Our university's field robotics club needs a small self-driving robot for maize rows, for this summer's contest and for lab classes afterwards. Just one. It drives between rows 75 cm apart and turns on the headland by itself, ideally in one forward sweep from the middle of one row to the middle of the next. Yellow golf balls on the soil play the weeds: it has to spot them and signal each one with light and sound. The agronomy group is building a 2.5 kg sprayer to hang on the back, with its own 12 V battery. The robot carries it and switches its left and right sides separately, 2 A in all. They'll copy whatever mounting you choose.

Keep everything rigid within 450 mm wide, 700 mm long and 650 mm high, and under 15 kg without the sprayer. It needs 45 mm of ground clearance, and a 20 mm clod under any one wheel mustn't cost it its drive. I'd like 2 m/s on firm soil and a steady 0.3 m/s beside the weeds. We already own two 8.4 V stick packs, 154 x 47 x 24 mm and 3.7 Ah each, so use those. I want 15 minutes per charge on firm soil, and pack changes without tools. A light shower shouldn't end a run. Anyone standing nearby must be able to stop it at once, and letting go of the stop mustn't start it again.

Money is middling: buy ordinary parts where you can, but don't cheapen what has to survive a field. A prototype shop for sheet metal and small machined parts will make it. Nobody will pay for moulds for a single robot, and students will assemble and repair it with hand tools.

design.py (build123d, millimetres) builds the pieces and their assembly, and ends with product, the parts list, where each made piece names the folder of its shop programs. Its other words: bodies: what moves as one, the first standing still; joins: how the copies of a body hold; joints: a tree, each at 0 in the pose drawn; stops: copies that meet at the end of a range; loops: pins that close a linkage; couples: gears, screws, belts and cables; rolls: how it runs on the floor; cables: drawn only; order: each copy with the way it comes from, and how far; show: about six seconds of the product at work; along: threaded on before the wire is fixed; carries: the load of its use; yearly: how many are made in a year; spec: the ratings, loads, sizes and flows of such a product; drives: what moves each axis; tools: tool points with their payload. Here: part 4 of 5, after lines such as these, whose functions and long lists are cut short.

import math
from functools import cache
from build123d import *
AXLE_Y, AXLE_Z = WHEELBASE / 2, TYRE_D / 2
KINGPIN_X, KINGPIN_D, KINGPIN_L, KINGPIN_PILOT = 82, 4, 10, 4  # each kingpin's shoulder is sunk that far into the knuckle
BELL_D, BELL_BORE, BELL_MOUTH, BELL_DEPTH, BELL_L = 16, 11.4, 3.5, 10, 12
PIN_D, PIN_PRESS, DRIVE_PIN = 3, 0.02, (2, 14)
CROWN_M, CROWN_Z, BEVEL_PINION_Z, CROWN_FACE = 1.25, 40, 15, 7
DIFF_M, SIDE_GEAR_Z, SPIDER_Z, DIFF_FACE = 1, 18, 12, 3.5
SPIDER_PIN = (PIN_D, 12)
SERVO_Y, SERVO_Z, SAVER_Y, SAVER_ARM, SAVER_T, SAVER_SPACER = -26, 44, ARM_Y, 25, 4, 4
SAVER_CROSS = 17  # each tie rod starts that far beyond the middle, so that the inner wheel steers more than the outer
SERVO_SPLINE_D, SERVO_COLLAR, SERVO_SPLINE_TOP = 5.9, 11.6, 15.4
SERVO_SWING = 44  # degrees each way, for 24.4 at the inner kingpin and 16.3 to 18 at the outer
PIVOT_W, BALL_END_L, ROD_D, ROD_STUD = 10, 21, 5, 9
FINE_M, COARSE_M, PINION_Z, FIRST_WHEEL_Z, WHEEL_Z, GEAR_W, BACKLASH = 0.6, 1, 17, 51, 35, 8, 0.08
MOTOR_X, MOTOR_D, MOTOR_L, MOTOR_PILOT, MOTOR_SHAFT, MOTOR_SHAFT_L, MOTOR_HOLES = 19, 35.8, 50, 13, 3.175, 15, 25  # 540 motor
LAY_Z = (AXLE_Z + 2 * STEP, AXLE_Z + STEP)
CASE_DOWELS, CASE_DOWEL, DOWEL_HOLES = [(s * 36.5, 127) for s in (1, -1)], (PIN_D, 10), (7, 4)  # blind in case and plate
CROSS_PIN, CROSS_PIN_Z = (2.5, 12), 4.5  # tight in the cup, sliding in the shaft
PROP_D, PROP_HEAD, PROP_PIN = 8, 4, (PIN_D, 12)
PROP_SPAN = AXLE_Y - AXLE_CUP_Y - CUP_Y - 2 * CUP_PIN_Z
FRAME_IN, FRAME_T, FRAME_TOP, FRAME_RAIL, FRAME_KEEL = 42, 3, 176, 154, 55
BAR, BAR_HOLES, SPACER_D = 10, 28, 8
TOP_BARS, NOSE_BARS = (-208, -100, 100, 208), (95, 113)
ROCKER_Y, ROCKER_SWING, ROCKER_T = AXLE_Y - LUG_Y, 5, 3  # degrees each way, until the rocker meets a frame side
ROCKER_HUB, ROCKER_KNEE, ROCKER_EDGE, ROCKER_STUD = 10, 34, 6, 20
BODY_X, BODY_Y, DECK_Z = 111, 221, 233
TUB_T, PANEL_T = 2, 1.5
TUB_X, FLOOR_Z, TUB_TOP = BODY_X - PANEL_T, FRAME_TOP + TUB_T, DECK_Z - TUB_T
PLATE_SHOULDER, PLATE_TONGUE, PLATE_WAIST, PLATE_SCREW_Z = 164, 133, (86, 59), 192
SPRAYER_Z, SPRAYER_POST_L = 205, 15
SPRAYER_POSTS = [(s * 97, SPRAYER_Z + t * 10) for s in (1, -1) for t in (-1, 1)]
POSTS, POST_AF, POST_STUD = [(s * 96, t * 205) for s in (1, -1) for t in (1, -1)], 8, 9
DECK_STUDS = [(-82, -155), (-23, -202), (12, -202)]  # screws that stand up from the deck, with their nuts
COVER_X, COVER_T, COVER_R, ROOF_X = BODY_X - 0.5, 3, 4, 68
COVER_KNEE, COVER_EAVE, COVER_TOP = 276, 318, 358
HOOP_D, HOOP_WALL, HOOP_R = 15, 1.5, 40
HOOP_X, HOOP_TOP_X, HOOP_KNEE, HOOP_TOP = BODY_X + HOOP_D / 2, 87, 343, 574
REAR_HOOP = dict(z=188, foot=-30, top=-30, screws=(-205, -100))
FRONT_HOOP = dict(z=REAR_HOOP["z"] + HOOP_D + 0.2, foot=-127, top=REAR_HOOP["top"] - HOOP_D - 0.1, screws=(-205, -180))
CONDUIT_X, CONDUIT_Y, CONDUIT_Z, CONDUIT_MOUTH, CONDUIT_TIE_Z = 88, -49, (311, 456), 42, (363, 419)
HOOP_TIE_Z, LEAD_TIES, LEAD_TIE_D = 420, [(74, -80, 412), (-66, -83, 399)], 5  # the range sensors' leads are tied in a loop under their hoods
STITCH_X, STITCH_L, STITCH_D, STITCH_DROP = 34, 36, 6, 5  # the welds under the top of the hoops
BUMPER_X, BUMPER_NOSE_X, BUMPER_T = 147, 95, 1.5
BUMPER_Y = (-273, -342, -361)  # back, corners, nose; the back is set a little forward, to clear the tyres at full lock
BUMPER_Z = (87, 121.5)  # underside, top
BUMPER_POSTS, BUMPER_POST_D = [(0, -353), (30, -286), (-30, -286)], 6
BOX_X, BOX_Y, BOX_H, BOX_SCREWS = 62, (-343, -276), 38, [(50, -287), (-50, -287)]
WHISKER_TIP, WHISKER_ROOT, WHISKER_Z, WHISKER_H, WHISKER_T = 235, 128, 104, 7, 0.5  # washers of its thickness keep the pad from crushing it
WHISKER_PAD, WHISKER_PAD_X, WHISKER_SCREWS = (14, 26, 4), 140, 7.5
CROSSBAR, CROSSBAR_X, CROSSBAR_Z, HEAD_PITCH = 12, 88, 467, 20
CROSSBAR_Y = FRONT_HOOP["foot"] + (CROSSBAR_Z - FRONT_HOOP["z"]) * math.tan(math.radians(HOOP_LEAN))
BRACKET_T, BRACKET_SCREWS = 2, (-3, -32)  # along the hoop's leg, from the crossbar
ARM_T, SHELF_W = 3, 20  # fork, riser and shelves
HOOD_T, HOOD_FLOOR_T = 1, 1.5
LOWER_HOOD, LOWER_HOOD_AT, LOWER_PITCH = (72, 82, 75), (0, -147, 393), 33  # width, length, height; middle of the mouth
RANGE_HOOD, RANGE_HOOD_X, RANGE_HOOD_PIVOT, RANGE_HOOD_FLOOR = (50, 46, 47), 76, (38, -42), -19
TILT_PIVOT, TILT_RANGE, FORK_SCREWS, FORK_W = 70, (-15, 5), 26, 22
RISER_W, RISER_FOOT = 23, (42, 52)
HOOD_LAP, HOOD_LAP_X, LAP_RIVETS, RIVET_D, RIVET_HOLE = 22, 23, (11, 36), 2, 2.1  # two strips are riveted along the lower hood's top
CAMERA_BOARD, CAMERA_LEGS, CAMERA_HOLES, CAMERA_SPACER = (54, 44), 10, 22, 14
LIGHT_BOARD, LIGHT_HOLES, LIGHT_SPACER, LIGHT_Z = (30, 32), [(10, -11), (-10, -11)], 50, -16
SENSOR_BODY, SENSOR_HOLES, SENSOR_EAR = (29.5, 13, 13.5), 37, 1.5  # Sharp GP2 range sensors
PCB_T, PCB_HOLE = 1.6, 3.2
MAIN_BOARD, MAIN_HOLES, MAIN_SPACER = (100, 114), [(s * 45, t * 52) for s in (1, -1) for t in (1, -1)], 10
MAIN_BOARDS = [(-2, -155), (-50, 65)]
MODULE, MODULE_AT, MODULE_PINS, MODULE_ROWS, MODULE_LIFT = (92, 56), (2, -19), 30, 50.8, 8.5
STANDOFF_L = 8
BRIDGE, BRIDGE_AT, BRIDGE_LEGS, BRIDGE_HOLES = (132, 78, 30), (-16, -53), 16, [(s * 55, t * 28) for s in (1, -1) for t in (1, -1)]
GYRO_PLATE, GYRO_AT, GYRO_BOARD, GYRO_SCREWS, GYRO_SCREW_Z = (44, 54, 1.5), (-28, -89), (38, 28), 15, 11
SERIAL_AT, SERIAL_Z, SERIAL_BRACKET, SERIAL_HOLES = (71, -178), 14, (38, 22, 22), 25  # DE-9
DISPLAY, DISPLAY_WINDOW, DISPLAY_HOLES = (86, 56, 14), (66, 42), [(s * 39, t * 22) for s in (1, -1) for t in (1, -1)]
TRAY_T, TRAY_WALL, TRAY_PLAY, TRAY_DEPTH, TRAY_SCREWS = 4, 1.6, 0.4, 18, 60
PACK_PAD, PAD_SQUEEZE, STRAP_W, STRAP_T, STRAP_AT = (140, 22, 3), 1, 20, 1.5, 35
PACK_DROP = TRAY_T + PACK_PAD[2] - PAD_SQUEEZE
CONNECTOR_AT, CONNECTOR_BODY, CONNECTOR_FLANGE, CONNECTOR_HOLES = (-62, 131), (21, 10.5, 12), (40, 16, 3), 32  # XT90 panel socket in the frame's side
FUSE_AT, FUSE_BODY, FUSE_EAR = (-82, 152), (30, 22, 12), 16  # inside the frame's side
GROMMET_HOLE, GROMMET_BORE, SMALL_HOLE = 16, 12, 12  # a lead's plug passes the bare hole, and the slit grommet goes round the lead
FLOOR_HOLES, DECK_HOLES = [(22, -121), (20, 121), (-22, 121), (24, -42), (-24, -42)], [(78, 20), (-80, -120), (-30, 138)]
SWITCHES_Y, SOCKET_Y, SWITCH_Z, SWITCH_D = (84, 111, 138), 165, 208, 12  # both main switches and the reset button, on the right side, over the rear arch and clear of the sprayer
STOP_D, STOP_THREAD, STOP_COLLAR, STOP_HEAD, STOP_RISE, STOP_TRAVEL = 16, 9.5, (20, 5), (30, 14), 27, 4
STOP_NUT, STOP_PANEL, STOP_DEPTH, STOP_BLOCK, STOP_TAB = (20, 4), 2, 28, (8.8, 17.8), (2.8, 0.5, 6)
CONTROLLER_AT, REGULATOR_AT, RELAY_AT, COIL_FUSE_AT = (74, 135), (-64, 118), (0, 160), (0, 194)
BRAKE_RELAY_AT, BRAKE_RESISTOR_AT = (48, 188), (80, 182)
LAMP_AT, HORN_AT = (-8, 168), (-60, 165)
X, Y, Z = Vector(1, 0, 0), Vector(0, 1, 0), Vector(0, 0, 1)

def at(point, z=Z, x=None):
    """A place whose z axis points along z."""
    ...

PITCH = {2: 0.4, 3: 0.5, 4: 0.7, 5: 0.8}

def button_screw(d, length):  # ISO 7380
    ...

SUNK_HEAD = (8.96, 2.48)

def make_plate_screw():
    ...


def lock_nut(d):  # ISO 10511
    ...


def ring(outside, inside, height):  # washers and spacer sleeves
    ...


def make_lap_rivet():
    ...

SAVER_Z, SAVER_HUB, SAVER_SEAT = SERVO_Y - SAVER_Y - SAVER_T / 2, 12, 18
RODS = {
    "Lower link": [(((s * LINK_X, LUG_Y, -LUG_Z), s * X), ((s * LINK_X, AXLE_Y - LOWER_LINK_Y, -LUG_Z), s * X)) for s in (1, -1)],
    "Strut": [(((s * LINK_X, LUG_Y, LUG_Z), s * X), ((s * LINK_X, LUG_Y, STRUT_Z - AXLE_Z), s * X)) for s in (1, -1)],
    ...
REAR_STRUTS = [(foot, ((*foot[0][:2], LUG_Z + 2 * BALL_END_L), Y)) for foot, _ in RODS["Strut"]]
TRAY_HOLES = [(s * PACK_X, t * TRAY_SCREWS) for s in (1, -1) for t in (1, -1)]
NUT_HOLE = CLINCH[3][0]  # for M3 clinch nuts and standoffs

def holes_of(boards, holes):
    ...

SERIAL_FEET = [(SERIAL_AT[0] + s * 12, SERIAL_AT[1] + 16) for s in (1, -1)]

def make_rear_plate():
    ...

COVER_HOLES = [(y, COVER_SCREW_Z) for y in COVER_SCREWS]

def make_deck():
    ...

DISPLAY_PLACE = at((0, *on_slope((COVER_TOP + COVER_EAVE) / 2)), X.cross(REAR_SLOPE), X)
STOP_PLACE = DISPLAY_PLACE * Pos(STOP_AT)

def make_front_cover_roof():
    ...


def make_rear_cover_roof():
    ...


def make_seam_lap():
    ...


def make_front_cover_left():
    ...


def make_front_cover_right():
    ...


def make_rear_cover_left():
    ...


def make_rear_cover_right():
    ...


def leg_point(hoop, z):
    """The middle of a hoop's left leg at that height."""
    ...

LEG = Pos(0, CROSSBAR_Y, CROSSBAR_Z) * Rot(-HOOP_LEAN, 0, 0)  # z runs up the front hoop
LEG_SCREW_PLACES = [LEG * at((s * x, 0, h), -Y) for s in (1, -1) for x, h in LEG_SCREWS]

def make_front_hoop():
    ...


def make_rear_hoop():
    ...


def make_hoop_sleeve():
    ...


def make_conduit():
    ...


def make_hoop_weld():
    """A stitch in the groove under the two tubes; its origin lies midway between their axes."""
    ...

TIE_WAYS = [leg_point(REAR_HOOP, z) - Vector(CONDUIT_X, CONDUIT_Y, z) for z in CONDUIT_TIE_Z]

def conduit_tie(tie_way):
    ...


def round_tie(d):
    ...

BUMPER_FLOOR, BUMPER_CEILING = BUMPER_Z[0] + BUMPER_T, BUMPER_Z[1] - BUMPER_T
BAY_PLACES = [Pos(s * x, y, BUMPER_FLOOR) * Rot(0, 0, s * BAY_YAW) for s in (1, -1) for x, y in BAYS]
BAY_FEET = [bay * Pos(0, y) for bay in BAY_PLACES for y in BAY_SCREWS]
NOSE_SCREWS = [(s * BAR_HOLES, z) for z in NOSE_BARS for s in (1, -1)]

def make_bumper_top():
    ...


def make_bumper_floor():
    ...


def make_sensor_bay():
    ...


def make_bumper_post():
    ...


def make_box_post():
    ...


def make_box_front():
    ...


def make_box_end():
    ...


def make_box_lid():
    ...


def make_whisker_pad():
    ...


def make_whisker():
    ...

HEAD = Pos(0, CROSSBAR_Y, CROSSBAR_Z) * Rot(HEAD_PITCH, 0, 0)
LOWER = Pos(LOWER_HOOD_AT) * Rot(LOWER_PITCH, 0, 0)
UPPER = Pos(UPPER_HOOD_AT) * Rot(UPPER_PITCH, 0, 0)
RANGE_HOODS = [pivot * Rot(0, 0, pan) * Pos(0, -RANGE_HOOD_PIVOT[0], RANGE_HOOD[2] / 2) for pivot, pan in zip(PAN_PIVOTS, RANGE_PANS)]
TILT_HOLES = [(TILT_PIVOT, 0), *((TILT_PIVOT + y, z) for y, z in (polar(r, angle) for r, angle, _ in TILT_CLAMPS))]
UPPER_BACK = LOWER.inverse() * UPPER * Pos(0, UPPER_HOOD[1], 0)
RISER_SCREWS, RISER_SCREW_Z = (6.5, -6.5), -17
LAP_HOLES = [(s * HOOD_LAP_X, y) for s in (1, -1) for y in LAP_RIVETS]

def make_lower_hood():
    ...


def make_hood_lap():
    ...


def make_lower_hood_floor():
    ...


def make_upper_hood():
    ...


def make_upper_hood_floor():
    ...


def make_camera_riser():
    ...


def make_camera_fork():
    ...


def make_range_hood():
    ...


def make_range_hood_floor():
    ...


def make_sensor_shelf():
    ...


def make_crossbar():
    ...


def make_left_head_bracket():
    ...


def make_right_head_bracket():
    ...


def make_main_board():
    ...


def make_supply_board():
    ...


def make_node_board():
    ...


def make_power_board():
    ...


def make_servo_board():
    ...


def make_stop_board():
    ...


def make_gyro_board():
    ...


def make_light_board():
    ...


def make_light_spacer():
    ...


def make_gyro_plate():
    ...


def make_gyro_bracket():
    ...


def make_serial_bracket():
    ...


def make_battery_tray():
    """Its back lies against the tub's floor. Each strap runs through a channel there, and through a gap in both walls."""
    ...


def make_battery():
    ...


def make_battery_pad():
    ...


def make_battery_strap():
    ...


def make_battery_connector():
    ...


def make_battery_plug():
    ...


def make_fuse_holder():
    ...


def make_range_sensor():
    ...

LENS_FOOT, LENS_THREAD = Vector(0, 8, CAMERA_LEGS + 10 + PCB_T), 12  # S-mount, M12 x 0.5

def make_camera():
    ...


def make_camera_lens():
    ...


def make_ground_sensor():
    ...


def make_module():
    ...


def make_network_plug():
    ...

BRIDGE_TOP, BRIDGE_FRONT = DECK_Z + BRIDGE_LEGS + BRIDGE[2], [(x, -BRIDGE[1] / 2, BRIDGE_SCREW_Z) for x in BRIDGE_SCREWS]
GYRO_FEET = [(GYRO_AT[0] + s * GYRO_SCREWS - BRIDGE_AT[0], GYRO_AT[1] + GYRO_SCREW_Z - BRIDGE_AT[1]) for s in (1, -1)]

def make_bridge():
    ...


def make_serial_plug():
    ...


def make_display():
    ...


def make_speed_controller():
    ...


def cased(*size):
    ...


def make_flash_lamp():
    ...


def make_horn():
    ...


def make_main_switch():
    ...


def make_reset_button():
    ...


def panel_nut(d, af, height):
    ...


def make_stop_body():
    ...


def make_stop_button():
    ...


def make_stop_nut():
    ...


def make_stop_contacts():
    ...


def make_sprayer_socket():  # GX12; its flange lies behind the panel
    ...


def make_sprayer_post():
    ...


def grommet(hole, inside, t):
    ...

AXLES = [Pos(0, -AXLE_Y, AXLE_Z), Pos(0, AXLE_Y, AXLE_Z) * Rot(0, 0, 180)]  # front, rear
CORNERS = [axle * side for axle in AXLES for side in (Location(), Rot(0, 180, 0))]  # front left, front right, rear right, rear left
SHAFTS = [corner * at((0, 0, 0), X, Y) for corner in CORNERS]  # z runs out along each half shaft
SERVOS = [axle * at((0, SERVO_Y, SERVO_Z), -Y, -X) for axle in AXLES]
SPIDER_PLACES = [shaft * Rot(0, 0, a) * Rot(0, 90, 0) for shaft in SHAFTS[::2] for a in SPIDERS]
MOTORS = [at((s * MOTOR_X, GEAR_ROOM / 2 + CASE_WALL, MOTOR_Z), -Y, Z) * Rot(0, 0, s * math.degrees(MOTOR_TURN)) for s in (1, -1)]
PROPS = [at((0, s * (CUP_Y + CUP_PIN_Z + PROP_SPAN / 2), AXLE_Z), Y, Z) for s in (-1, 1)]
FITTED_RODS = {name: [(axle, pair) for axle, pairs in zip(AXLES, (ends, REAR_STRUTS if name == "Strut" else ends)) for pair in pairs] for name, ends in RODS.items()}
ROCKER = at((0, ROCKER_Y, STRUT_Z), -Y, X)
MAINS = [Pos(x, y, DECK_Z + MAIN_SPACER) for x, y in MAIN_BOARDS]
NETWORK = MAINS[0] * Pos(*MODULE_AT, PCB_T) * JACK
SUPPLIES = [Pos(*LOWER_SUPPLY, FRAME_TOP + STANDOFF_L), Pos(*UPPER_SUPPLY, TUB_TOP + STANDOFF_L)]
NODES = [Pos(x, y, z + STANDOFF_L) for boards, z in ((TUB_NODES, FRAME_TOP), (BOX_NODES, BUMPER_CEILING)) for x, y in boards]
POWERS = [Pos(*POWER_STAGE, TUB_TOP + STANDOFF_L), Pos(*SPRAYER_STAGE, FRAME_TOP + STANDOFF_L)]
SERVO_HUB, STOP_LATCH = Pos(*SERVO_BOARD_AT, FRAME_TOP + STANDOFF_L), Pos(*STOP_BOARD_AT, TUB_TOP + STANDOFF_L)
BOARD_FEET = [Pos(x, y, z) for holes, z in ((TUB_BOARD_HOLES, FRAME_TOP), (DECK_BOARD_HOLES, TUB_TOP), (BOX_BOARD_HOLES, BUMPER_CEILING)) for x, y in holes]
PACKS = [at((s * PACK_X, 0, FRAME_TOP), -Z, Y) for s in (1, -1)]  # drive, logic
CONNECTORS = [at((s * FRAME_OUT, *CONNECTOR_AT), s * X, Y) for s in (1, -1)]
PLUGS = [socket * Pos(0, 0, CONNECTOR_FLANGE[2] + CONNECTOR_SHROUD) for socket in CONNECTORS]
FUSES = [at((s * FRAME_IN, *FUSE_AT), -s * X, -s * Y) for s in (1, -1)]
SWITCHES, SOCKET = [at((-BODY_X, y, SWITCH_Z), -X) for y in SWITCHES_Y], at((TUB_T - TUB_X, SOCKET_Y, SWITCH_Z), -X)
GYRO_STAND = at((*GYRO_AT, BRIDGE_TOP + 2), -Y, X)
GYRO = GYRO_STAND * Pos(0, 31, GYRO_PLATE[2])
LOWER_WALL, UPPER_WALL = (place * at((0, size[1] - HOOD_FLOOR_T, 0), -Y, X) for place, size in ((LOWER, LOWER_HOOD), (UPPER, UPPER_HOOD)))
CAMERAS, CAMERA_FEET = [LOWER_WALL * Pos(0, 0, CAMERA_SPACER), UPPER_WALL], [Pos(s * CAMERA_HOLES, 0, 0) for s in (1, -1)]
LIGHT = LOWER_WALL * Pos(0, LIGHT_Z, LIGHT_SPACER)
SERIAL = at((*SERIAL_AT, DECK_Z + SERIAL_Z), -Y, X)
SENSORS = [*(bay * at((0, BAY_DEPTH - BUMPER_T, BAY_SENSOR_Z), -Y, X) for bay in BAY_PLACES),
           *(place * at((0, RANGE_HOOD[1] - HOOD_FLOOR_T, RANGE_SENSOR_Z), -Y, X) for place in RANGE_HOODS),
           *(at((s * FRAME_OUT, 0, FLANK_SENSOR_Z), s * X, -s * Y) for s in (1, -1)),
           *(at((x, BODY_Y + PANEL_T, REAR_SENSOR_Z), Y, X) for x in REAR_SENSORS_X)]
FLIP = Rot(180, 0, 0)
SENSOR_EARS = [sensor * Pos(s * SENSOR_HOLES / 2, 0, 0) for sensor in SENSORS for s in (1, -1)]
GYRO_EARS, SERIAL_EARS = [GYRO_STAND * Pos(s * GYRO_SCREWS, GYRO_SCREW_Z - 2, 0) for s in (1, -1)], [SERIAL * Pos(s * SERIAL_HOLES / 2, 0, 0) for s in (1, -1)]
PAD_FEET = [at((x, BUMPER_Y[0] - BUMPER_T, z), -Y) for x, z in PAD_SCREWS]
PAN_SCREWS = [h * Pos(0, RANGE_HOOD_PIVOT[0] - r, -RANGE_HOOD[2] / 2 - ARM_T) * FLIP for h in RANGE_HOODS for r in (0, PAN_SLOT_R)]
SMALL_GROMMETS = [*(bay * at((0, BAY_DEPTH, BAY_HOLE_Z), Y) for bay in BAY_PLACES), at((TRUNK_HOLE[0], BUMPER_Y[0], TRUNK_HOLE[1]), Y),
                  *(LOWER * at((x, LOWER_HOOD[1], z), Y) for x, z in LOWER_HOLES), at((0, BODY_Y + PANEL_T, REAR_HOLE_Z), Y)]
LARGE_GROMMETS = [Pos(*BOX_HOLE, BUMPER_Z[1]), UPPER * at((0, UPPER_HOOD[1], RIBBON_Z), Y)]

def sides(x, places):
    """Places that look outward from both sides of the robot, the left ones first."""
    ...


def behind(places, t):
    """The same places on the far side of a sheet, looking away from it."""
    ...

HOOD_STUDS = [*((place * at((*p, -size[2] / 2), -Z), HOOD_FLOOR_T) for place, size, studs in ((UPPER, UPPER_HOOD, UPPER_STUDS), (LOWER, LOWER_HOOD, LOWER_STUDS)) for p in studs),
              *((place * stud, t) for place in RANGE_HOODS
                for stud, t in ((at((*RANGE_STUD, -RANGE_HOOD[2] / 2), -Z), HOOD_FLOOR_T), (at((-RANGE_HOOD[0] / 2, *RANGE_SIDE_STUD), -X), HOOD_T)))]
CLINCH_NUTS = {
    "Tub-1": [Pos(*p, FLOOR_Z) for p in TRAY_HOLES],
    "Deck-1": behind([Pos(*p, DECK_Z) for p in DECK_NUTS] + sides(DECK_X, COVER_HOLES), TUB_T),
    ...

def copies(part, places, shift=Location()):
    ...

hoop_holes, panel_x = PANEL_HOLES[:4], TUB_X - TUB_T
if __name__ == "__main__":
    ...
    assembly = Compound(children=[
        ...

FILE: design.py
        at((0, -BODY_Y - PANEL_T, PLATE_SCREW_Z), -Y) * make_plate_screw(),  # Plate screw-1
        Pos(0, BODY_Y + PANEL_T, 0) * make_rear_plate(),  # Rear plate-1
        *copies(make_sprayer_post(), [at((x, BODY_Y + PANEL_T, z), Y) for x, z in SPRAYER_POSTS]),  # Sprayer post
        *copies(make_main_switch(), SWITCHES[:2]),  # Main switch
        SWITCHES[2] * make_reset_button(),  # Reset button-1
        *copies(panel_nut(SWITCH_D, 15, 3), behind(SWITCHES, PANEL_T + TUB_T)),  # Switch nut
        SOCKET * make_sprayer_socket(),  # Sprayer socket-1
        SOCKET * Pos(0, 0, TUB_T) * panel_nut(SWITCH_D, 14, 2),  # Socket nut-1
        STOP_PLACE * make_stop_body(),  # Stop button body-1
        STOP_PLACE * make_stop_button(),  # Stop button-1
        STOP_PLACE * Pos(0, 0, STOP_PANEL - COVER_T) * make_stop_nut(),  # Stop button nut-1
        STOP_PLACE * make_stop_contacts(),  # Stop contacts-1
        *copies(grommet(SMALL_HOLE, SMALL_HOLE - 3, PANEL_T), SMALL_GROMMETS),  # Small grommet
        *copies(grommet(GROMMET_HOLE, GROMMET_HOLE - 3, PANEL_T), LARGE_GROMMETS),  # Large grommet
        *copies(grommet(GROMMET_HOLE, GROMMET_BORE, TUB_T), [Pos(*p, FLOOR_Z) for p in FLOOR_HOLES] + [Pos(*p, DECK_Z) for p in DECK_HOLES]),  # Grommet
        *copies(make_battery_tray(), PACKS),  # Battery tray
        *copies(button_screw(3, 6), [Pos(*p, FRAME_TOP - TRAY_T / 2) for p in TRAY_HOLES], FLIP),  # Tray screw
        *copies(make_battery_pad(), PACKS, Pos(0, 0, TRAY_T)),  # Battery pad
        *copies(make_battery(), PACKS, Pos(0, 0, PACK_DROP)),  # Battery
        *copies(make_battery_strap(), [pack * Pos(s * STRAP_AT, 0, 0) for pack in PACKS for s in (1, -1)]),  # Battery strap
        *copies(make_battery_connector(), CONNECTORS),  # Battery connector
        *copies(button_screw(3, 6), [c * Pos(s * CONNECTOR_HOLES / 2, 0, CONNECTOR_FLANGE[2]) for c in CONNECTORS for s in (1, -1)]),  # Connector screw
        *copies(make_battery_plug(), PLUGS),  # Battery plug

        Pos(*CONTROLLER_AT, FLOOR_Z) * make_speed_controller(),  # Speed controller-1
        Pos(*REGULATOR_AT, FLOOR_Z) * cased(40, 22, 12),  # Servo regulator-1
        Pos(*RELAY_AT, FLOOR_Z) * cased(36, 36, 38),  # Relay-1
        Pos(*BRAKE_RELAY_AT, FLOOR_Z) * cased(28, 28, 26),  # Brake relay-1
        Pos(*BRAKE_RESISTOR_AT, FLOOR_Z) * cased(28, 28, 14),  # Brake resistor-1
        FUSES[0] * make_fuse_holder(),  # Drive fuse-1
        FUSES[1] * make_fuse_holder(),  # Logic fuse-1
        *copies(button_screw(3, 6), FUSES, Pos(0, FUSE_EAR, 3)),  # Fuse screw
        Pos(*COIL_FUSE_AT, FLOOR_Z) * cased(16, 10, 5),  # Coil fuse-1
        *copies(make_supply_board(), SUPPLIES),  # Supply board
        *copies(make_node_board(), NODES),  # Node board
        *copies(make_power_board(), POWERS),  # Power board
        SERVO_HUB * make_servo_board(),  # Servo board-1
        STOP_LATCH * make_stop_board(),  # Stop board-1
        *copies(ring(NUT_HOLE, 3, STANDOFF_L), BOARD_FEET),  # Standoff
        *copies(button_screw(3, 6), BOARD_FEET, Pos(0, 0, STANDOFF_L + PCB_T)),  # Board screw
        make_deck(),  # Deck-1
        *copies(button_screw(4, 8), [Pos(x, y, DECK_Z) for x, y in POSTS]),  # Deck screw
        *copies(button_screw(3, 10), [Pos(*p, TUB_TOP) for p in DECK_STUDS], FLIP),  # Deck stud
        *copies(lock_nut(3), [Pos(*p, DECK_Z) for p in DECK_STUDS]),  # Deck nut
        *copies(make_main_board(), MAINS),  # Main board
        *copies(make_module(), MAINS, Pos(*MODULE_AT, PCB_T)),  # Controller module
        NETWORK * make_network_plug(),  # Network plug-1
        *copies(ring(9, 3.2, MAIN_SPACER), [Pos(x, y, DECK_Z) for x, y in holes_of(MAIN_BOARDS, MAIN_HOLES)]),  # Main spacer
        *copies(button_screw(3, 16), [main * Pos(*p, PCB_T) for main in MAINS for p in MAIN_HOLES]),  # Main screw
        Pos(*BRIDGE_AT, DECK_Z + BRIDGE_LEGS) * make_bridge(),  # Wireless bridge-1
        *copies(button_screw(3, 5), [Pos(*BRIDGE_AT, DECK_Z + BRIDGE_LEGS) * at(p, -Y) for p in BRIDGE_FRONT]),  # Bridge case screw
        *copies(ring(9, 3.2, BRIDGE_LEGS), [Pos(x, y, DECK_Z) for x, y in holes_of([BRIDGE_AT], BRIDGE_HOLES)]),  # Bridge spacer
        *copies(button_screw(3, 25), [Pos(x, y, TUB_TOP) for x, y in holes_of([BRIDGE_AT], BRIDGE_HOLES)], FLIP),  # Bridge screw
        Pos(*GYRO_AT, BRIDGE_TOP) * make_gyro_bracket(),  # Gyro bracket-1
        GYRO_STAND * make_gyro_plate(),  # Gyro plate-1
        GYRO * make_gyro_board(),  # Gyro board-1
        *copies(button_screw(3, 8), [Pos(x, y, BRIDGE_TOP + PANEL_T) for x, y in holes_of([BRIDGE_AT], GYRO_FEET)]),  # Gyro foot screw
        *copies(button_screw(3, 5), GYRO_EARS, Pos(0, 0, GYRO_PLATE[2])),  # Gyro screw
        Pos(*SERIAL_AT, DECK_Z) * make_serial_bracket(),  # Serial bracket-1
        SERIAL * make_serial_plug(),  # Serial plug-1
        *copies(button_screw(3, 6), [Pos(*p, DECK_Z + PANEL_T) for p in SERIAL_FEET]),  # Serial foot screw
        *copies(button_screw(3, 8), SERIAL_EARS, Pos(0, 0, 1)),  # Serial screw
        *copies(lock_nut(3), behind(SERIAL_EARS, PANEL_T)),  # Serial nut
        Pos(*LAMP_AT, DECK_Z) * make_flash_lamp(),  # Flash lamp-1
        Pos(*HORN_AT, DECK_Z) * make_horn(),  # Horn-1
        make_front_cover_roof(),  # Front cover roof-1
        make_front_cover_left(),  # Front cover left-1
        make_front_cover_right(),  # Front cover right-1
        Pos(0, CONDUIT_Y, COVER_TOP - 2 * COVER_T) * make_seam_lap(),  # Seam lap-1
        make_rear_cover_roof(),  # Rear cover roof-1
        make_rear_cover_left(),  # Rear cover left-1
        make_rear_cover_right(),  # Rear cover right-1
        DISPLAY_PLACE * Pos(0, 0, -COVER_T) * make_display(),  # Display-1
        *copies(button_screw(3, 8), [DISPLAY_PLACE * Pos(p) for p in DISPLAY_HOLES]),  # Display screw
        *copies(button_screw(3, 8), sides(COVER_X, COVER_HOLES)),  # Cover screw
        make_front_hoop(),  # Front hoop-1
        make_rear_hoop(),  # Rear hoop-1
        *copies(make_hoop_weld(), [Pos(s * STITCH_X, (FRONT_HOOP["top"] + REAR_HOOP["top"]) / 2, HOOP_TOP) for s in (1, -1)]),  # Hoop weld
        *copies(make_hoop_sleeve(), sides(BODY_X, hoop_holes)),  # Hoop sleeve
        *copies(button_screw(4, 22), sides(BODY_X + HOOP_D, hoop_holes)),  # Hoop screw
        Pos(0, CONDUIT_Y, 0) * make_conduit(),  # Conduit-1
        at((CONDUIT_X, CONDUIT_Y, CONDUIT_TIE_Z[0]), Z, TIE_WAYS[0]) * conduit_tie(TIE_WAYS[0]),  # Conduit tie-1
        at((CONDUIT_X, CONDUIT_Y, CONDUIT_TIE_Z[1]), -Z, TIE_WAYS[1]) * conduit_tie(TIE_WAYS[1]),  # Upper conduit tie-1
        *copies(round_tie(HOOP_D), [at((s * p.X, p.Y, p.Z), (s * w.X, w.Y, w.Z)) for s in (1, -1)
                                  for p, w in [(leg_point(FRONT_HOOP, HOOP_TIE_Z), leg_point(FRONT_HOOP, HOOP_TOP) - leg_point(FRONT_HOOP, HOOP_KNEE))]]),  # Hoop tie
        *copies(round_tie(LEAD_TIE_D), [at(p, X, -Z) for p in LEAD_TIES], Rot(0, 0, 180)),  # Lead tie
        LEG * make_left_head_bracket(),  # Left head bracket-1
        LEG * make_right_head_bracket(),  # Right head bracket-1
        *copies(button_screw(3, 22), LEG_SCREW_PLACES, Pos(0, 0, HOOP_D / 2 + BRACKET_T)),  # Leg screw
        *copies(lock_nut(3), LEG_SCREW_PLACES, Pos(0, 0, -HOOP_D / 2) * FLIP),  # Leg nut
        HEAD * make_crossbar(),  # Crossbar-1
        *copies(button_screw(5, 10), sides(CROSSBAR_X + BRACKET_T, [(CROSSBAR_Y, CROSSBAR_Z)])),  # Crossbar screw
        HEAD * make_camera_fork(),  # Camera fork-1
        *copies(make_sensor_shelf(), [HEAD * Pos(s * RANGE_HOOD_X, 0, 0) for s in (1, -1)]),  # Sensor shelf
        *copies(button_screw(4, 10), [*(HEAD * at((s * FORK_SCREWS, 0, -CROSSBAR / 2 - ARM_T), -Z) for s in (1, -1)),
                                      *(HEAD * at((s * RANGE_HOOD_X, -CROSSBAR / 2 - ARM_T, 0), -Y) for s in (1, -1))]),  # Head screw
        LOWER * make_lower_hood(),  # Lower hood-1
        LOWER * make_lower_hood_floor(),  # Lower hood floor-1
        *copies(make_hood_lap(), [LOWER * Pos(s * HOOD_LAP_X, 0, LOWER_HOOD[2] / 2) for s in (1, -1)]),  # Hood lap
        *copies(make_lap_rivet(), [LOWER * Pos(*p, LOWER_HOOD[2] / 2 + HOOD_T) for p in LAP_HOLES]),  # Lap rivet
        *copies(button_screw(3, 6), [LOWER * p for p in sides(LOWER_HOOD[0] / 2 + ARM_T, TILT_HOLES)]),  # Tilt screw
        LOWER * make_camera_riser(),  # Camera riser-1
        *copies(button_screw(3, 6), [*(LOWER * Pos(0, y, LOWER_HOOD[2] / 2 + ARM_T) for y in RISER_FOOT),
                                     *(LOWER * UPPER_BACK * at((x, ARM_T, RISER_SCREW_Z), Y) for x in RISER_SCREWS)]),  # Riser screw
        UPPER * make_upper_hood(),  # Upper hood-1
        UPPER * make_upper_hood_floor(),  # Upper hood floor-1
        *copies(make_camera(), CAMERAS),  # Camera
        *copies(make_camera_lens(), CAMERAS, Pos(LENS_FOOT)),  # Camera lens
        *copies(ring(6, 3.2, CAMERA_SPACER), [LOWER_WALL * foot for foot in CAMERA_FEET]),  # Camera spacer
        *copies(button_screw(3, 20), [LOWER_WALL * foot for foot in CAMERA_FEET], Pos(0, 0, -HOOD_FLOOR_T) * FLIP),  # Lower camera screw
        *copies(button_screw(3, 6), [UPPER_WALL * foot for foot in CAMERA_FEET], Pos(0, 0, -HOOD_FLOOR_T) * FLIP),  # Upper camera screw
        LIGHT * make_light_board(),  # Light board-1
        *copies(make_light_spacer(), [LIGHT * Pos(*p, -LIGHT_SPACER) for p in LIGHT_HOLES]),  # Light spacer
        *copies(button_screw(3, 8), [LIGHT * Pos(*p) * q for q in (Pos(0, 0, -LIGHT_SPACER - HOOD_FLOOR_T) * FLIP, Pos(0, 0, PCB_T)) for p in LIGHT_HOLES]),  # Light screw
        *copies(make_range_hood(), RANGE_HOODS),  # Range hood
        *copies(make_range_hood_floor(), RANGE_HOODS),  # Range hood floor
        *copies(button_screw(3, 8), [place for place, _ in HOOD_STUDS]),  # Hood screw
        *copies(lock_nut(3), [place * Pos(0, 0, -t) * FLIP for place, t in HOOD_STUDS]),  # Hood nut
        *copies(ring(7, 3.2, 0.5), PAN_SCREWS),  # Pan washer
        *copies(button_screw(3, 8), PAN_SCREWS, Pos(0, 0, 0.5)),  # Pan screw
        *copies(make_range_sensor(), SENSORS),  # Range sensor
        *copies(button_screw(3, 5), SENSOR_EARS[:16], Pos(0, 0, SENSOR_EAR)),  # Sensor screw
        *copies(button_screw(3, 8), SENSOR_EARS[16:], Pos(0, 0, SENSOR_EAR)),  # Rear sensor screw
        *copies(lock_nut(3), behind(SENSOR_EARS[16:], PANEL_T)),  # Rear sensor nut
        make_bumper_top(),  # Bumper top-1
        *copies(button_screw(4, 10), [at((x, BUMPER_Y[0] - BUMPER_T, z), -Y) for x, z in NOSE_SCREWS]),  # Nose screw
        Pos(0, BUMPER_Y[0] + BAR, 0) * make_ground_sensor(),  # Ground sensor-1
        *copies(button_screw(3, 18), [at((0, BUMPER_Y[0] - BUMPER_T, z), -Y) for z in NOSE_BARS]),  # Ground sensor screw
        make_bumper_floor(),  # Bumper floor-1
        *copies(make_sensor_bay(), BAY_PLACES),  # Sensor bay
        *copies(button_screw(3, 5), behind(BAY_FEET, BUMPER_T)),  # Bay screw
        *copies(make_bumper_post(), [Pos(*p, BUMPER_FLOOR) for p in BUMPER_POSTS]),  # Bumper post
        *copies(button_screw(3, 8), [*(Pos(*p, BUMPER_Z[0]) * FLIP for p in BUMPER_POSTS), *(Pos(*p, BUMPER_Z[1]) for p in BUMPER_POSTS[1:])]),  # Post screw
        *copies(make_whisker(), [Pos(0, BUMPER_Y[0] - BUMPER_T - WHISKER_T / 2, WHISKER_Z) * Rot(0, 0, a) for a in (0, 180)]),  # Whisker
        *copies(make_whisker_pad(), [at((s * WHISKER_PAD_X, BUMPER_Y[0] - BUMPER_T - WHISKER_T, WHISKER_Z), -Y, X) for s in (1, -1)]),  # Whisker pad
        *copies(ring(7, 3.2, WHISKER_T), PAD_FEET),  # Pad washer
        *copies(button_screw(3, 8), PAD_FEET, Pos(0, 0, WHISKER_T + WHISKER_PAD[2])),  # Pad screw
        *copies(make_box_front(), [at((0, y, BUMPER_Z[1]), -Y, X) for y in (BOX_Y[0] + COVER_T / 2, BOX_Y[1] - COVER_T / 2)]),  # Box front
        *copies(make_box_end(), [at((s * (BOX_X - COVER_T / 2), sum(BOX_Y) / 2, BUMPER_Z[1]), X, Y) for s in (1, -1)]),  # Box end
        Pos(0, 0, BUMPER_Z[1] + BOX_H - COVER_T) * make_box_lid(),  # Box lid-1
        *copies(make_box_post(), [Pos(*p, BUMPER_Z[1]) for p in BOX_SCREWS]),  # Box post
        *copies(button_screw(3, 8), [Pos(*p, 0) * q for q in (Pos(0, 0, BUMPER_CEILING) * FLIP, Pos(0, 0, BUMPER_Z[1] + BOX_H)) for p in BOX_SCREWS]),  # Box screw
    ])


# ================================================================ the product
def made(name, material, finish, **more):
    return name, {"folder": name.lower().replace(" ", "_"), "material": material, "finish": finish, **more}


def unit(name, sold_as, material, finish, grams, *threads, **more):
    return name, {"bought": sold_as, "material": material, "finish": finish, "grams": grams, **({"threads": list(threads)} if threads else {}), **more}


def thread(d, start, along, length, male=False, pitch=None):
    return {"male": male, "d": d, "pitch": pitch or PITCH[d], "from": list(start), "to": list(Vector(start) + along * length)}


def each(name, first, last=None):
    """The copies first to last; with one number, that many from the first."""
    return [f"{name}-{k}" for k in (range(first, last + 1) if last else range(1, first + 1))]


SHEET, BAR_STOCK, STAINLESS, SHAFT_STEEL = "aluminium 5052-H32", "aluminium 6061-T6", "stainless steel 304", "alloy steel 42CrMo4"
# A screw without a lock nut or wave washer is set with thread locker, or has a nylon patch where it meets plastic; neither is drawn
STANDARD = {
    "ISO7380 M3x5": ["Sensor screw", "Bay screw", "Gyro screw", "Bridge case screw"],
    "ISO7380 M3x6": ["Tray screw", "Connector screw", "Fuse screw", "Board screw", "Serial foot screw", "Riser screw", "Tilt screw", "Upper camera screw"],
    "ISO7380 M3x8": ["Saver screw", "Display screw", "Cover screw", "Light screw", "Post screw", "Pad screw", "Box screw", "Pan screw", "Gyro foot screw",
                     "Serial screw", "Rear sensor screw", "Hood screw"],
    "ISO7380 M3x10": ["Frame screw", "Gearbox screw", "Servo screw", "Deck stud", "Rocker bar screw"], "ISO7380 M3x16": ["Main screw"], "ISO7380 M3x18": ["Ground sensor screw", "Saver bolt"],
    "ISO7380 M3x20": ["Lower camera screw"], "ISO7380 M3x22": ["Leg screw", "Rocker bolt"], "ISO7380 M3x25": ["Bridge screw"],
    "ISO7380 M4x6": ["Panel screw"], "ISO7380 M4x8": ["Tub screw", "Deck screw"], "ISO7380 M4x10": ["Head screw", "Nose screw"], "ISO7380 M4x22": ["Hoop screw"],
    "ISO7380 M5x10": ["Crossbar screw"],
    "ISO4762 M2x8": ["Crown screw"], "ISO4762 M3x14": ["Housing screw"], "ISO4762 M3x16": ["Case screw"],
    "ISO4762 M3x20": ["Frame pivot screw", "Arm screw"], "ISO4762 M3x25": ["Axle pivot screw"], "ISO4762 M3x30": ["Motor screw"], "ISO4762 M3x50": ["Lug bolt"],
    "ISO4026 M3x3": ["Pinion screw"], f"ROD M3x{ROCKER_STUD}": ["Rocker stud"],
    "ISO10511 M3": ["Hood nut", "Leg nut", "Serial nut", "Rear sensor nut", "Pivot nut", "Deck nut", "Rocker nut"], "ISO10511 M4": ["Wheel nut", "Post nut"],
    "ISO7089 M3": ["Pad washer"], "ISO7089 M4": ["Wheel washer"], "ISO7089 M6": ["Rocker washer"], "DIN137 M3": ["Pan washer"],
    "INSERT M3x6": ["Housing insert"], "RIVET 2x2": ["Lap rivet"],
    "STANDOFF M3x8": ["Standoff"], "CLINCH M3": ["Clinch nut"], "CLINCH M4": ["Tub nut"], "CLINCH M5": ["Plate nut"],
    "BEARING 686": ["Gear bearing inner", "Gear bearing outer"], "BEARING 688": ["Shaft bearing inner", "Shaft bearing outer"],
    "BEARING 6800": ["Differential bearing inner", "Differential bearing outer"],
}
MOTOR, SERVO = "small brushed DC motor 540, 7.2 to 8.4 V, 16000 rpm", "steering servo, 40 x 20 case, metal gears, 6 V, 2 N m"
FLANGED = {"Wheel": ("flanged ball bearing F688ZZ, 8 x 16 x 5", 1.3, 3.3), "Pinion": ("flanged ball bearing F698ZZ, 8 x 19 x 6", 2.3, 6)}
MOTOR_RATED, MOTOR_STALL, STALL_CURRENT, MOTOR_RPM, GEAR_EFFICIENCY, DRIVE_LIMIT = 0.03, 0.2, 48, 16000, 0.85, 35  # N m and A of one motor; A for both
OUTPUT_LIMIT = 0.59  # the speed controller's share of full output: 2.4 m/s without load, 2 m/s on firm soil
BALL_JOINT, STOP = "rod end M3 with flanged pivot ball, 10 wide", "emergency stop button 16 mm, 30 mm head, twist release, 2 NC"
CONNECTOR = "XT90 connector pair, panel socket and cable plug, 90 A, 120 A peak"
TYRE, CAMERA = "model truck tyre 165 x 106 with foam insert", "colour tracking camera CMUcam2, 5 V 0.2 A"
PIECES = dict([
    *(made(name, SHEET, "aluminium") for name in (
        "Frame side", "Tub", "Deck", "Hood lap", "Gyro bracket", "Serial bracket", "Left head bracket", "Right head bracket", "Camera fork",
        "Sensor shelf", "Camera riser", "Lower hood", "Lower hood floor", "Upper hood", "Upper hood floor", "Range hood", "Range hood floor", "Bumper top", "Rear plate")),
    *(made(name, SHEET, "black paint") for name in ("Bumper floor", "Sensor bay")),
    *(made(name, STAINLESS, "stainless steel") for name in ("Side panel", "Switch panel", "Front arch", "Rear arch", "Front plate")),
    *(made(name, "acrylic", "clear") for name in (
        *(f"{end} cover {panel}" for end in ("Front", "Rear") for panel in ("roof", "left", "right")), "Box front", "Box end", "Box lid", "Whisker pad", "Seam lap")),
    *(made(name, "aluminium 6061-T4", "aluminium") for name in ("Front hoop", "Rear hoop")),
    *(made(name, BAR_STOCK, "aluminium") for name in ("Frame spacer", "Link spacer", "Motor plate", "Hub", "Crossbar", "Light spacer", "Box post", "Bearing spacer")),
    made("Bumper post", BAR_STOCK, "black paint"),
    made("Cross bar", BAR_STOCK, "aluminium", threads=[thread(4, (s * BAR_HOLES, 0, BAR / 2), -Z, BAR) for s in (1, -1)]),
    made("Deck post", BAR_STOCK, "aluminium", threads=[thread(4, (0, 0, -1.5), -Z, POST_STUD - 1.5, male=True)]),
    *(made(name, "stainless steel 303", "stainless steel") for name in RODS),
    *(made(name, SHAFT_STEEL, "blackened steel") for name in (
        "Output shaft", "Lay shaft", "Gear wheel", "Drive cup", "Propeller shaft", "Half shaft", "Stub axle", "Motor pinion", "Differential case", "Hoop sleeve",
        "Pinion shaft", "Differential lid")),
    *(made(name, "phosphor bronze", "bronze") for name in ("First wheel", "Joint barrel")),
    made("Gear case", "acetal (POM)", "black plastic"),
    *(made(name, "acetal (POM)", "black plastic") for name in ("Axle housing", "Axle tube")),
    made("Knuckle", BAR_STOCK, "aluminium"),
    made("Rim", "PA12", "black plastic"),
    made("Battery tray", "PA12", "black plastic"),
    made("Gyro plate", "phenolic laminate", "#c9bd62 plastic"),
    *(made(name, "FR4", "green plastic") for name in ("Supply board", "Node board", "Power board", "Servo board", "Stop board")),
    *(made(name, "FR4", "#a8763c plastic") for name in ("Main board", "Gyro board", "Light board")),
    made("Rocker plate", SHEET, "aluminium"),
    made("Rocker bar", BAR_STOCK, "aluminium"),
    made("Rocker sleeve", SHAFT_STEEL, "blackened steel"),
    *((name, {"bought": size, **({"finish": "stainless steel"} if size.startswith(("ISO7380", "ISO10511")) else {})}) for size, names in STANDARD.items() for name in names),
    unit("Plate screw", "flat-headed thumb screw M5 x 8, head 12", "stainless steel", "stainless steel", 4.7, thread(5, (0, 0, 0), -Z, 8, male=True)),
    unit("Motor", MOTOR, "steel", "zinc steel", 158, *(thread(3, (s * MOTOR_HOLES / 2, 0, 0), -Z, 3) for s in (1, -1))),
    unit("Motor shaft", MOTOR, "steel", "steel", 1),
    unit("Servo", SERVO, "PA6-GF30", "black plastic", 59),
    unit("Servo output", SERVO, "brass", "brass", 1, thread(3, (0, 0, SERVO_SPLINE_TOP), -Z, 6)),
    unit("Servo saver", "servo saver, 25-tooth spline, with a 25 mm fan arm tapped M3", "aluminium", "black paint", 11,
         *(thread(3, (s * SAVER_CROSS, SAVER_ARM, SAVER_Z), Z, SAVER_T) for s in (1, -1))),
    unit("Saver spacer", f"spacer sleeve M3 x {SAVER_SPACER}", "aluminium", "aluminium", 0.2),
    *(unit(f"{name} bearing {part}", sold_as, "bearing steel", "steel", mass) for name, (sold_as, *grams) in FLANGED.items() for part, mass in zip(("inner", "outer"), grams)),
    unit("Pinion shim", "shim ring 8 x 14 x 0.5, steel, DIN 988", "steel", "steel", 0.4),
    unit("Differential shim", "shim ring 16 x 18.8 x 0.5, steel", "steel", "steel", 0.3),
    unit("Toe screw", "self-locking countersunk screw ISO 10642 M4 x 10, with a nylon locking patch to DIN 267-28", "alloy steel 10.9", "blackened steel", 1.1,
         thread(4, (0, 0, -SUNK_HEAD[1]), -Z, 10 - SUNK_HEAD[1], male=True)),
    unit("Port plug", "push-in rubber plug for a 23 mm hole", "rubber NBR", "black rubber", 2),
    *(unit(name, f"hardened dowel pin {d} m6 x {length}, steel, ISO 8734", "hardened steel, 60 HRC", "ground steel", round(0.0062 * d * d * length, 2))
      for name, (d, length) in (("Case dowel", CASE_DOWEL), ("Propeller pin", PROP_PIN), ("Spider pin", SPIDER_PIN), ("Joint pin", (PIN_D, BELL_D)),
                                ("Drive pin", DRIVE_PIN), ("Cup pin", CROSS_PIN))),
    unit("Cup buffer", "urethane foam bushing 6 x 5", "foam", "dark grey foam", 0.1),
    unit("Kingpin", "shoulder screw 4 x 10, M3, 12.9", "alloy steel 12.9", "blackened steel", 2.1, thread(3, (0, 0, -1.5), -Z, 5.5, male=True)),
    unit("Kingpin bush", "sintered bronze plain bush 4 x 6", "sintered bronze", "bronze", 0.6),
    unit("Rocker bush", "sintered bronze bush 6 x 10 x 6", "sintered bronze", "bronze", 2),
    unit("Ball end", BALL_JOINT, "PA6-GF30", "black plastic", 1.2, thread(3, (BALL_END_L, 0, 0), -X, ROD_STUD + 2)),
    unit("Pivot ball", BALL_JOINT, "bearing steel", "chrome", 1.7),
    unit("Crown wheel", "ring gear for model differentials, module 1.25, 40 teeth, bore 20, three holes on 30, hardened", "steel", "steel", 44),
    unit("Bevel pinion", "bevel pinion for model differentials, module 1.25, 15 teeth, D-bore 8 with countersink, hardened", "steel", "steel", 9),
    unit("Side gear", "bevel gear, module 1, 18 teeth, D-bore 6, hardened", "steel", "steel", 5),
    unit("Spider gear", "bevel gear, module 1, 12 teeth, bore 3, hardened", "steel", "steel", 2),
    unit("Tyre", TYRE, "rubber NR", "black rubber", 310),
    unit("Tyre foam", TYRE, "foam", "dark grey foam", 45),
    unit("Battery", "NiMH stick pack, 7 sub-C cells, 8.4 V 3.7 Ah, with end caps and leads", "steel cells in PVC sleeve", "black plastic", 450),
    unit("Battery pad", "self-adhesive foam strip 22 x 3, cut to 140", "foam", "dark grey foam", 1),
    unit("Battery strap", "hook-and-loop strap 20 x 200", "PA6", "black plastic", 3, flexible=True),
    unit("Battery connector", CONNECTOR, "PA6", "black plastic", 9),
    unit("Battery plug", CONNECTOR, "PA6", "black plastic", 8),
    unit("Speed controller", f"reversing speed controller for two 540 motors, 8.4 V 60 A, with a current limit set to {DRIVE_LIMIT} A that folds back by the motors' heat, and its output limited to {OUTPUT_LIMIT:.0%}", "ABS", "black plastic", 70),
    unit("Servo regulator", "switching regulator, 8.4 V to 6 V 6 A", "ABS", "black plastic", 20),
    unit("Relay", "power relay, 9 V coil, 120 A", "PBT-GF30", "black plastic", 70),
    unit("Brake relay", "changeover relay, 9 V coil, 40 A", "PBT-GF30", "black plastic", 35),
    unit("Brake resistor", "aluminium-housed resistor, 0.12 ohm, 25 W", "aluminium", "aluminium", 16),
    unit("Drive fuse", "blade fuse 40 A in its splash-proof holder", "PA6", "black plastic", 14),
    unit("Logic fuse", "blade fuse 5 A in its splash-proof holder", "PA6", "black plastic", 12),
    unit("Coil fuse", "self-resetting fuse 1 A, in a sleeve", "PVC", "black plastic", 1),
    unit("Main switch", "latching push switch 12 mm, 24 V 5 A", "stainless steel", "stainless steel", 10, thread(SWITCH_D, (0, 0, 0), -Z, 12, True, 0.75)),

    unit("Reset button", "momentary push button 12 mm, flush, 24 V 2 A", "stainless steel", "stainless steel", 9, thread(SWITCH_D, (0, 0, 0), -Z, 12, True, 0.75)),
    unit("Switch nut", "panel nut M12 x 0.75", "brass", "nickel", 2, thread(SWITCH_D, (0, 0, 0), Z, 3, False, 0.75)),
    unit("Stop button body", STOP, "PA6", "black plastic", 5, thread(STOP_D, (0, 0, -STOP_THREAD), Z, STOP_THREAD - 0.5, True, 1)),
    unit("Stop button", STOP, "PA6", "red plastic", 6),
    unit("Stop button nut", STOP, "PA6", "black plastic", 1.5, thread(STOP_D, (0, 0, -STOP_PANEL), -Z, STOP_NUT[1] - 0.1, False, 1)),
    unit("Stop contacts", STOP, "PA6", "black plastic", 5),
    unit("Sprayer socket", "GX aviation connector, 12 mm panel socket, 4 pins, 125 V, 5 A", "zinc", "nickel", 6, thread(SWITCH_D, (0, 0, 0), Z, 9.5, True, 1)),
    unit("Socket nut", "panel nut M12 x 1", "brass", "nickel", 1, thread(SWITCH_D, (0, 0, 0), Z, 2, False, 1)),
    unit("Sprayer post", "hexagon standoff M4 x 15, male and female", "stainless steel", "stainless steel", 5, thread(4, (0, 0, 0), -Z, 6, True),
         thread(4, (0, 0, SPRAYER_POST_L), -Z, 8)),
    unit("Grommet", "slit cable grommet, bore 12, groove 16 x 2", "rubber EPDM", "black rubber", 1),
    unit("Small grommet", "slit cable grommet, bore 9, groove 12 x 1.5", "rubber EPDM", "black rubber", 0.4),
    unit("Large grommet", "slit cable grommet, bore 13, groove 16 x 1.5", "rubber EPDM", "black rubber", 0.5),
    *(unit(name, f"spacer sleeve M3 x {length}", "PA6", "black plastic", round(length / 20, 1))
      for name, length in (("Main spacer", MAIN_SPACER), ("Bridge spacer", BRIDGE_LEGS), ("Camera spacer", CAMERA_SPACER))),
    unit("Controller module", "16-bit controller module with CAN and Ethernet, 5 V 0.25 A", "FR4", "green plastic", 38),
    unit("Network plug", "RJ45 plug with angled boot", "PC", "blue plastic", 4),
    unit("Wireless bridge", "wireless Ethernet bridge with rod antenna, 5 V 0.8 A", "ABS", "black plastic", 190,
         *(thread(3, (*p, 0), Z, 9) for p in BRIDGE_HOLES), *(thread(3, (*p, BRIDGE[2]), -Z, 8) for p in GYRO_FEET), *(thread(3, p, Y, 7) for p in BRIDGE_FRONT)),
    unit("Serial plug", "D-sub plug DE-9, solder cups", "steel", "nickel", 6),
    unit("Display", "touch display 128 x 64, 5 V 0.1 A", "FR4", "black plastic", 60, *(thread(3, (*p, 0), -Z, 6) for p in DISPLAY_HOLES)),
    unit("Flash lamp", "flash lamp 8.4 V 2 W", "PC", "orange plastic", 25),
    unit("Horn", "piezo horn 8.4 V 0.1 A", "ABS", "black plastic", 10),
    unit("Camera", CAMERA, "FR4", "#14482c plastic", 32, *(thread(3, (s * CAMERA_HOLES, 0, 0), Z, 7) for s in (1, -1)),
         thread(LENS_THREAD, LENS_FOOT + Z * 4, Z, 8, False, 0.5)),
    unit("Camera lens", "board lens M12 x 0.5, 4.9 mm", "PC", "black plastic", 6, thread(LENS_THREAD, (0, 0, 6), Z, 6, True, 0.5)),
    unit("Range sensor", "infrared range sensor Sharp GP2, 5 V 33 mA", "ABS", "black plastic", 4),
    unit("Ground sensor", "optical ground speed sensor with lens, 5 V 50 mA", "ABS", "black plastic", 35, *(thread(3, (0, 0, z), Y, 8) for z in NOSE_BARS)),
    unit("Whisker", "flex sensor strip 10 to 20 kOhm, in a sleeve", "PET", "black plastic", 1, flexible=True),
    unit("Conduit", "corrugated conduit 16 x 12", "PA6", "black plastic", 10, flexible=True),
    *(unit(name, "cable tie 2.5 x 150", "PA6", "black plastic", 0.4, flexible=True) for name in ("Conduit tie", "Upper conduit tie")),
    unit("Hoop weld", "TIG filler rod, laid as one stitch", "aluminium 5356", "aluminium", 1.5),
    *(unit(name, "cable tie 2.5 x 100", "PA6", f"{colour} plastic", 0.3, flexible=True) for name, colour in (("Hoop tie", "black"), ("Lead tie", "white"))),
])

ENDS, WHEELS = ("front", "rear"), ("front left", "front right", "rear right", "rear left")
PANELS = ("Side panel-1", "Switch panel-1")
bodies, joints, couples, loops, joins = {"frame": ["Frame side-1"]}, [], [], [], []


def point(place, *xyz):
    return [round(v, 3) for v in (place * Pos(*xyz)).position] if xyz else [round(v, 3) for v in place.position]


def way(place, direction=Z):
    return [round(v, 5) for v in (place * Pos(direction)).position - place.position]


def joint(name, on, place, members, kind="hinge", **more):
    """A body and the joint that it turns on, about the place's z axis."""
    bodies[name] = members
    joints.append({"name": name, "type": kind, "on": on, "moves": name, "at": point(place), "axis": way(place), **more})


def mesh(follows, drive, ratio, *between):
    couples.append({"follows": follows, "drive": drive, "ratio": ratio, "between": list(between)})


def join(how, *pairs):
    joins.extend([a, b, how] for a, b in pairs)


def of(k, *names):
    return [f"{name}-{k}" for name in names]


NUTS = [(f"Clinch nut-{k}", *row) for k, row in enumerate(((sheet, place) for sheet, places in CLINCH_NUTS.items() for place in places), 1)]


def nuts(*sheets):
    return [nut for nut, sheet, _ in NUTS if sheet in sheets]


# The drive: two motors, three spur steps, and one line of shafts to both axles.
# The propeller shafts lie loose in their cups and drive by their pins; with its axle fixed the front one turns as one body with its cups
PINION_PARTS = ("Pinion shaft", "Bevel pinion", "Toe screw", "Pinion shim")
joint("drive", "frame", at((0, 0, AXLE_Z), -Y), ["Output shaft-1", "Gear wheel-1", "Gear bearing inner-1", "Gear bearing inner-4", *each("Drive cup", 3),
      *each("Cup pin", 3), *each("Cup buffer", 3), "Propeller shaft-1", *each("Propeller pin", 2), *of(1, *PINION_PARTS), *each("Pinion bearing inner", 2)])
joint("second lay shaft", "frame", at((0, 0, LAY_Z[1]), -Y), ["Lay shaft-2", "Gear wheel-2", "Gear bearing inner-3", "Gear bearing inner-6"])
joint("first lay shaft", "frame", at((0, 0, LAY_Z[0]), -Y), ["Lay shaft-1", "First wheel-1", "Gear bearing inner-2", "Gear bearing inner-5"])
mesh("second lay shaft", "drive", -WHEEL_Z / PINION_Z, "Lay shaft-2", "Gear wheel-1")
mesh("first lay shaft", "second lay shaft", -WHEEL_Z / PINION_Z, "Lay shaft-1", "Gear wheel-2")
for k, side in enumerate(("left", "right"), 1):
    joint(f"{side} motor", "frame", MOTORS[k - 1], of(k, "Motor shaft", "Motor pinion", "Pinion screw"))
    mesh(f"{side} motor", "first lay shaft", -FIRST_WHEEL_Z / PINION_Z, f"Motor pinion-{k}", "First wheel-1")
    join("press", (f"Case dowel-{k}", "Gear case-1"))
for k, (shaft, wheel) in enumerate((("Output shaft-1", "Gear wheel-1"), ("Lay shaft-1", "First wheel-1"), ("Lay shaft-2", "Gear wheel-2")), 1):
    join("press", (wheel, shaft), (f"Gear bearing inner-{k}", shaft), (f"Gear bearing inner-{k + 3}", shaft))


def rod_joint(name, k, on, to=None):
    """A rear link or strut swings on the ball at its far end from the axle. If it closes a loop, that ends on the axle's ball."""
    axle, ((foot, _), (head, _)) = FITTED_RODS[name][k - 1]
    body, ball = f"{WHEELS[k - 1]} {name.lower()}", 8 * list(RODS).index(name) + 2 * k
    joint(body, on, axle * at(head, Vector(foot) - Vector(head)), [rod_copy(name, k), *each("Ball end", ball - 1, ball)], "ball")
    if to:
        loops.append({"between": [body, to], "type": "ball", "at": point(axle, *foot), "axis": [1, 0, 0]})


def rod_copy(name, k):
    return f"Rocker stud-{k - 2}" if name == "Strut" and k > 2 else f"{name}-{k}"


# The rear axle rolls on its four links as far as the rocker lets it, and its propeller shaft tilts in both cups.
joint("rocker", "frame", ROCKER, [*each("Rocker plate", 2), "Rocker sleeve-1", *each("Rocker bolt", 3), *each("Rocker nut", 3), "Pivot ball-14", "Pivot ball-16"],
      range=[-ROCKER_SWING, ROCKER_SWING], holds_by="load")
stops = [{"joint": "rocker", "at": s * ROCKER_SWING, "between": ["Rocker plate-1", f"Frame side-{k}"]} for k, s in ((1, 1), (2, -1))]
rod_joint("Strut", 3, "rocker")
joint("rear axle", "rear right strut", AXLES[1] * at(REAR_STRUTS[0][0][0], Y), [
    *of(2, "Axle housing", "Port plug", "Servo", "Lug bolt"), *each("Housing insert", 13, 24), *each("Housing screw", 9, 16), *each("Kingpin bush", 5, 8), *each("Servo screw", 5, 8),
    *(name for k in (3, 4) for name in of(k, "Axle tube", "Differential shim", "Pinion bearing outer", "Differential bearing outer", "Shaft bearing outer")),
    *(name for k in (3, 4, 7, 8) for name in of(k, "Axle pivot screw", "Pivot nut")), "Pivot nut-10", *(f"Pivot ball-{k}" for k in (5, 7, 13, 15, 21, 23))], "ball")
rod_joint("Strut", 4, "rocker", "rear axle")
for k in (3, 4):
    rod_joint("Lower link", k, "frame", "rear axle")
    rod_joint("Upper link", k, "frame", "rear axle")
joint("rear pinion", "rear axle", at((0, AXLE_Y, AXLE_Z), -Y), [*of(2, *PINION_PARTS), *each("Pinion bearing inner", 3, 4), *of(4, "Drive cup", "Cup pin", "Cup buffer")])
joint("rear propeller shaft", "drive", PROPS[1] * Pos(0, 0, -PROP_SPAN / 2), ["Propeller shaft-2", *each("Propeller pin", 3, 4)], "ball")
loops.append({"between": ["rear pinion", "rear propeller shaft"], "type": "slot", "at": point(PROPS[1], 0, 0, PROP_SPAN / 2), "axis": way(PROPS[1], Y), "along": [0, 1, 0]})

for a, (end, axle, pinion) in enumerate(zip(ENDS, ("frame", "rear axle"), ("drive", "rear pinion"))):
    n, diff = a + 1, f"{end} differential"
    joint(diff, axle, at(AXLES[a].position, X), [*of(n, "Crown wheel", "Differential lid", "Differential case"), *each("Crown screw", 3 * a + 1, 3 * n),
          *each("Spider pin", 3 * a + 1, 3 * n), *each("Differential bearing inner", 2 * a + 1, 2 * n)])
    join("press", (f"Pinion bearing inner-{2 * n}", f"Pinion shaft-{n}"), of(n, "Port plug", "Axle housing"))
    mesh(diff, pinion, BEVEL_PINION_Z / CROWN_Z, *of(n, "Crown wheel", "Bevel pinion"))
    for k in range(3 * a + 1, 3 * n + 1):
        joint(f"{end} spider {k - 3 * a}", diff, SPIDER_PLACES[k - 1], of(k, "Spider gear"))
        join("press", (f"Spider pin-{k}", f"Differential case-{n}"))
        mesh(f"{end} spider {k - 3 * a}", f"{WHEELS[2 * a]} half shaft", -SIDE_GEAR_Z / SPIDER_Z, f"Spider gear-{k}", f"Side gear-{2 * a + 1}")
    joint(f"{end} steering", axle, SERVOS[a], [*of(n, "Servo output", "Servo saver", "Saver screw"), *each("Saver bolt", 2 * a + 1, 2 * n),
          *each("Saver spacer", 2 * a + 1, 2 * n), f"Pivot ball-{25 + 4 * a}", f"Pivot ball-{27 + 4 * a}"], range=[-SERVO_SWING, SERVO_SWING])
    for k, carrier in ((2 * a + 1, "Differential lid"), (2 * n, "Differential case")):
        name, shaft, corner, ball = WHEELS[k - 1], SHAFTS[k - 1], CORNERS[k - 1], 23 + 2 * k
        centre, bearings = shaft * Pos(0, 0, KINGPIN_X), (2 * k - 1, 2 * k)
        (horn, _), (arm, _) = RODS["Tie rod"][k - 1 - 2 * a]
        joint(f"{name} half shaft", diff, shaft, of(k, "Side gear", "Half shaft", "Shaft bearing inner"))
        if k == 2 * n:
            mesh(f"{name} half shaft", f"{end} spider 1", -SPIDER_Z / SIDE_GEAR_Z, f"Side gear-{k}", f"Spider gear-{3 * a + 1}")
        joint(f"{name} barrel", f"{name} half shaft", centre * at((0, 0, 0), X), of(k, "Joint barrel"))
        joint(f"{name} kingpin", axle, at(centre.position), [*of(k, "Knuckle", "Arm screw"), *each("Kingpin", *bearings),
              *each("Wheel bearing outer", *bearings), f"Pivot ball-{ball + 1}"])
        joint(f"{name} wheel", f"{name} kingpin", at(centre.position, X), [*each("Wheel bearing inner", *bearings),
              *of(k, "Stub axle", "Bearing spacer", "Joint pin", "Drive pin", "Hub", "Rim", "Tyre", "Tyre foam", "Wheel washer", "Wheel nut")])
        joint(f"{name} tie rod", f"{end} steering", AXLES[a] * at(horn, Vector(arm) - Vector(horn)), [f"Tie rod-{k}", *each("Ball end", ball, ball + 1)], "ball")
        loops.append({"between": [f"{name} tie rod", f"{name} kingpin"], "type": "ball", "at": point(AXLES[a], *arm), "axis": [0, 0, 1]})
        loops.append({"between": [f"{name} barrel", f"{name} wheel"], "at": point(centre, 0, PIN_D, 0), "axis": way(centre, Y)})
        join("press", (f"Differential bearing inner-{k}", f"{carrier}-{n}"), of(k, "Shaft bearing inner", "Half shaft"), of(k, "Joint pin", "Stub axle"),
             (f"Propeller pin-{k}", f"Propeller shaft-{n}"), of(k, "Cup pin", "Drive cup"), *((f"Kingpin bush-{b}", f"Axle tube-{k}") for b in bearings))
        join("glue", of(k, "Tyre", "Rim"))

# The hoods are aimed by hand, and clamped by the screws in their curved slots
joint("camera tilt", "frame", LOWER * at((0, TILT_PIVOT, 0), X), [
    "Lower hood-1", "Lower hood floor-1", "Upper hood-1", "Upper hood floor-1", "Camera riser-1", "Light board-1", "Large grommet-2",
    *each("Hood lap", 2), *each("Lap rivet", 4), *each("Hood screw", 3), *each("Hood nut", 3), *each("Small grommet", 6, 7), *nuts("Lower hood-1", "Upper hood floor-1"), *each("Tilt screw", 6),
    *each("Riser screw", 4), *each("Camera", 2), *each("Camera lens", 2), *each("Camera spacer", 2), *each("Lower camera screw", 2),
    *each("Upper camera screw", 2), *each("Light spacer", 2), *each("Light screw", 4)],
    range=list(TILT_RANGE), holds_by=["Tilt screw-2", "Camera fork-1"])
stops += [{"joint": "camera tilt", "at": angle, "between": ["Tilt screw-2", "Camera fork-1"]} for angle in TILT_RANGE]
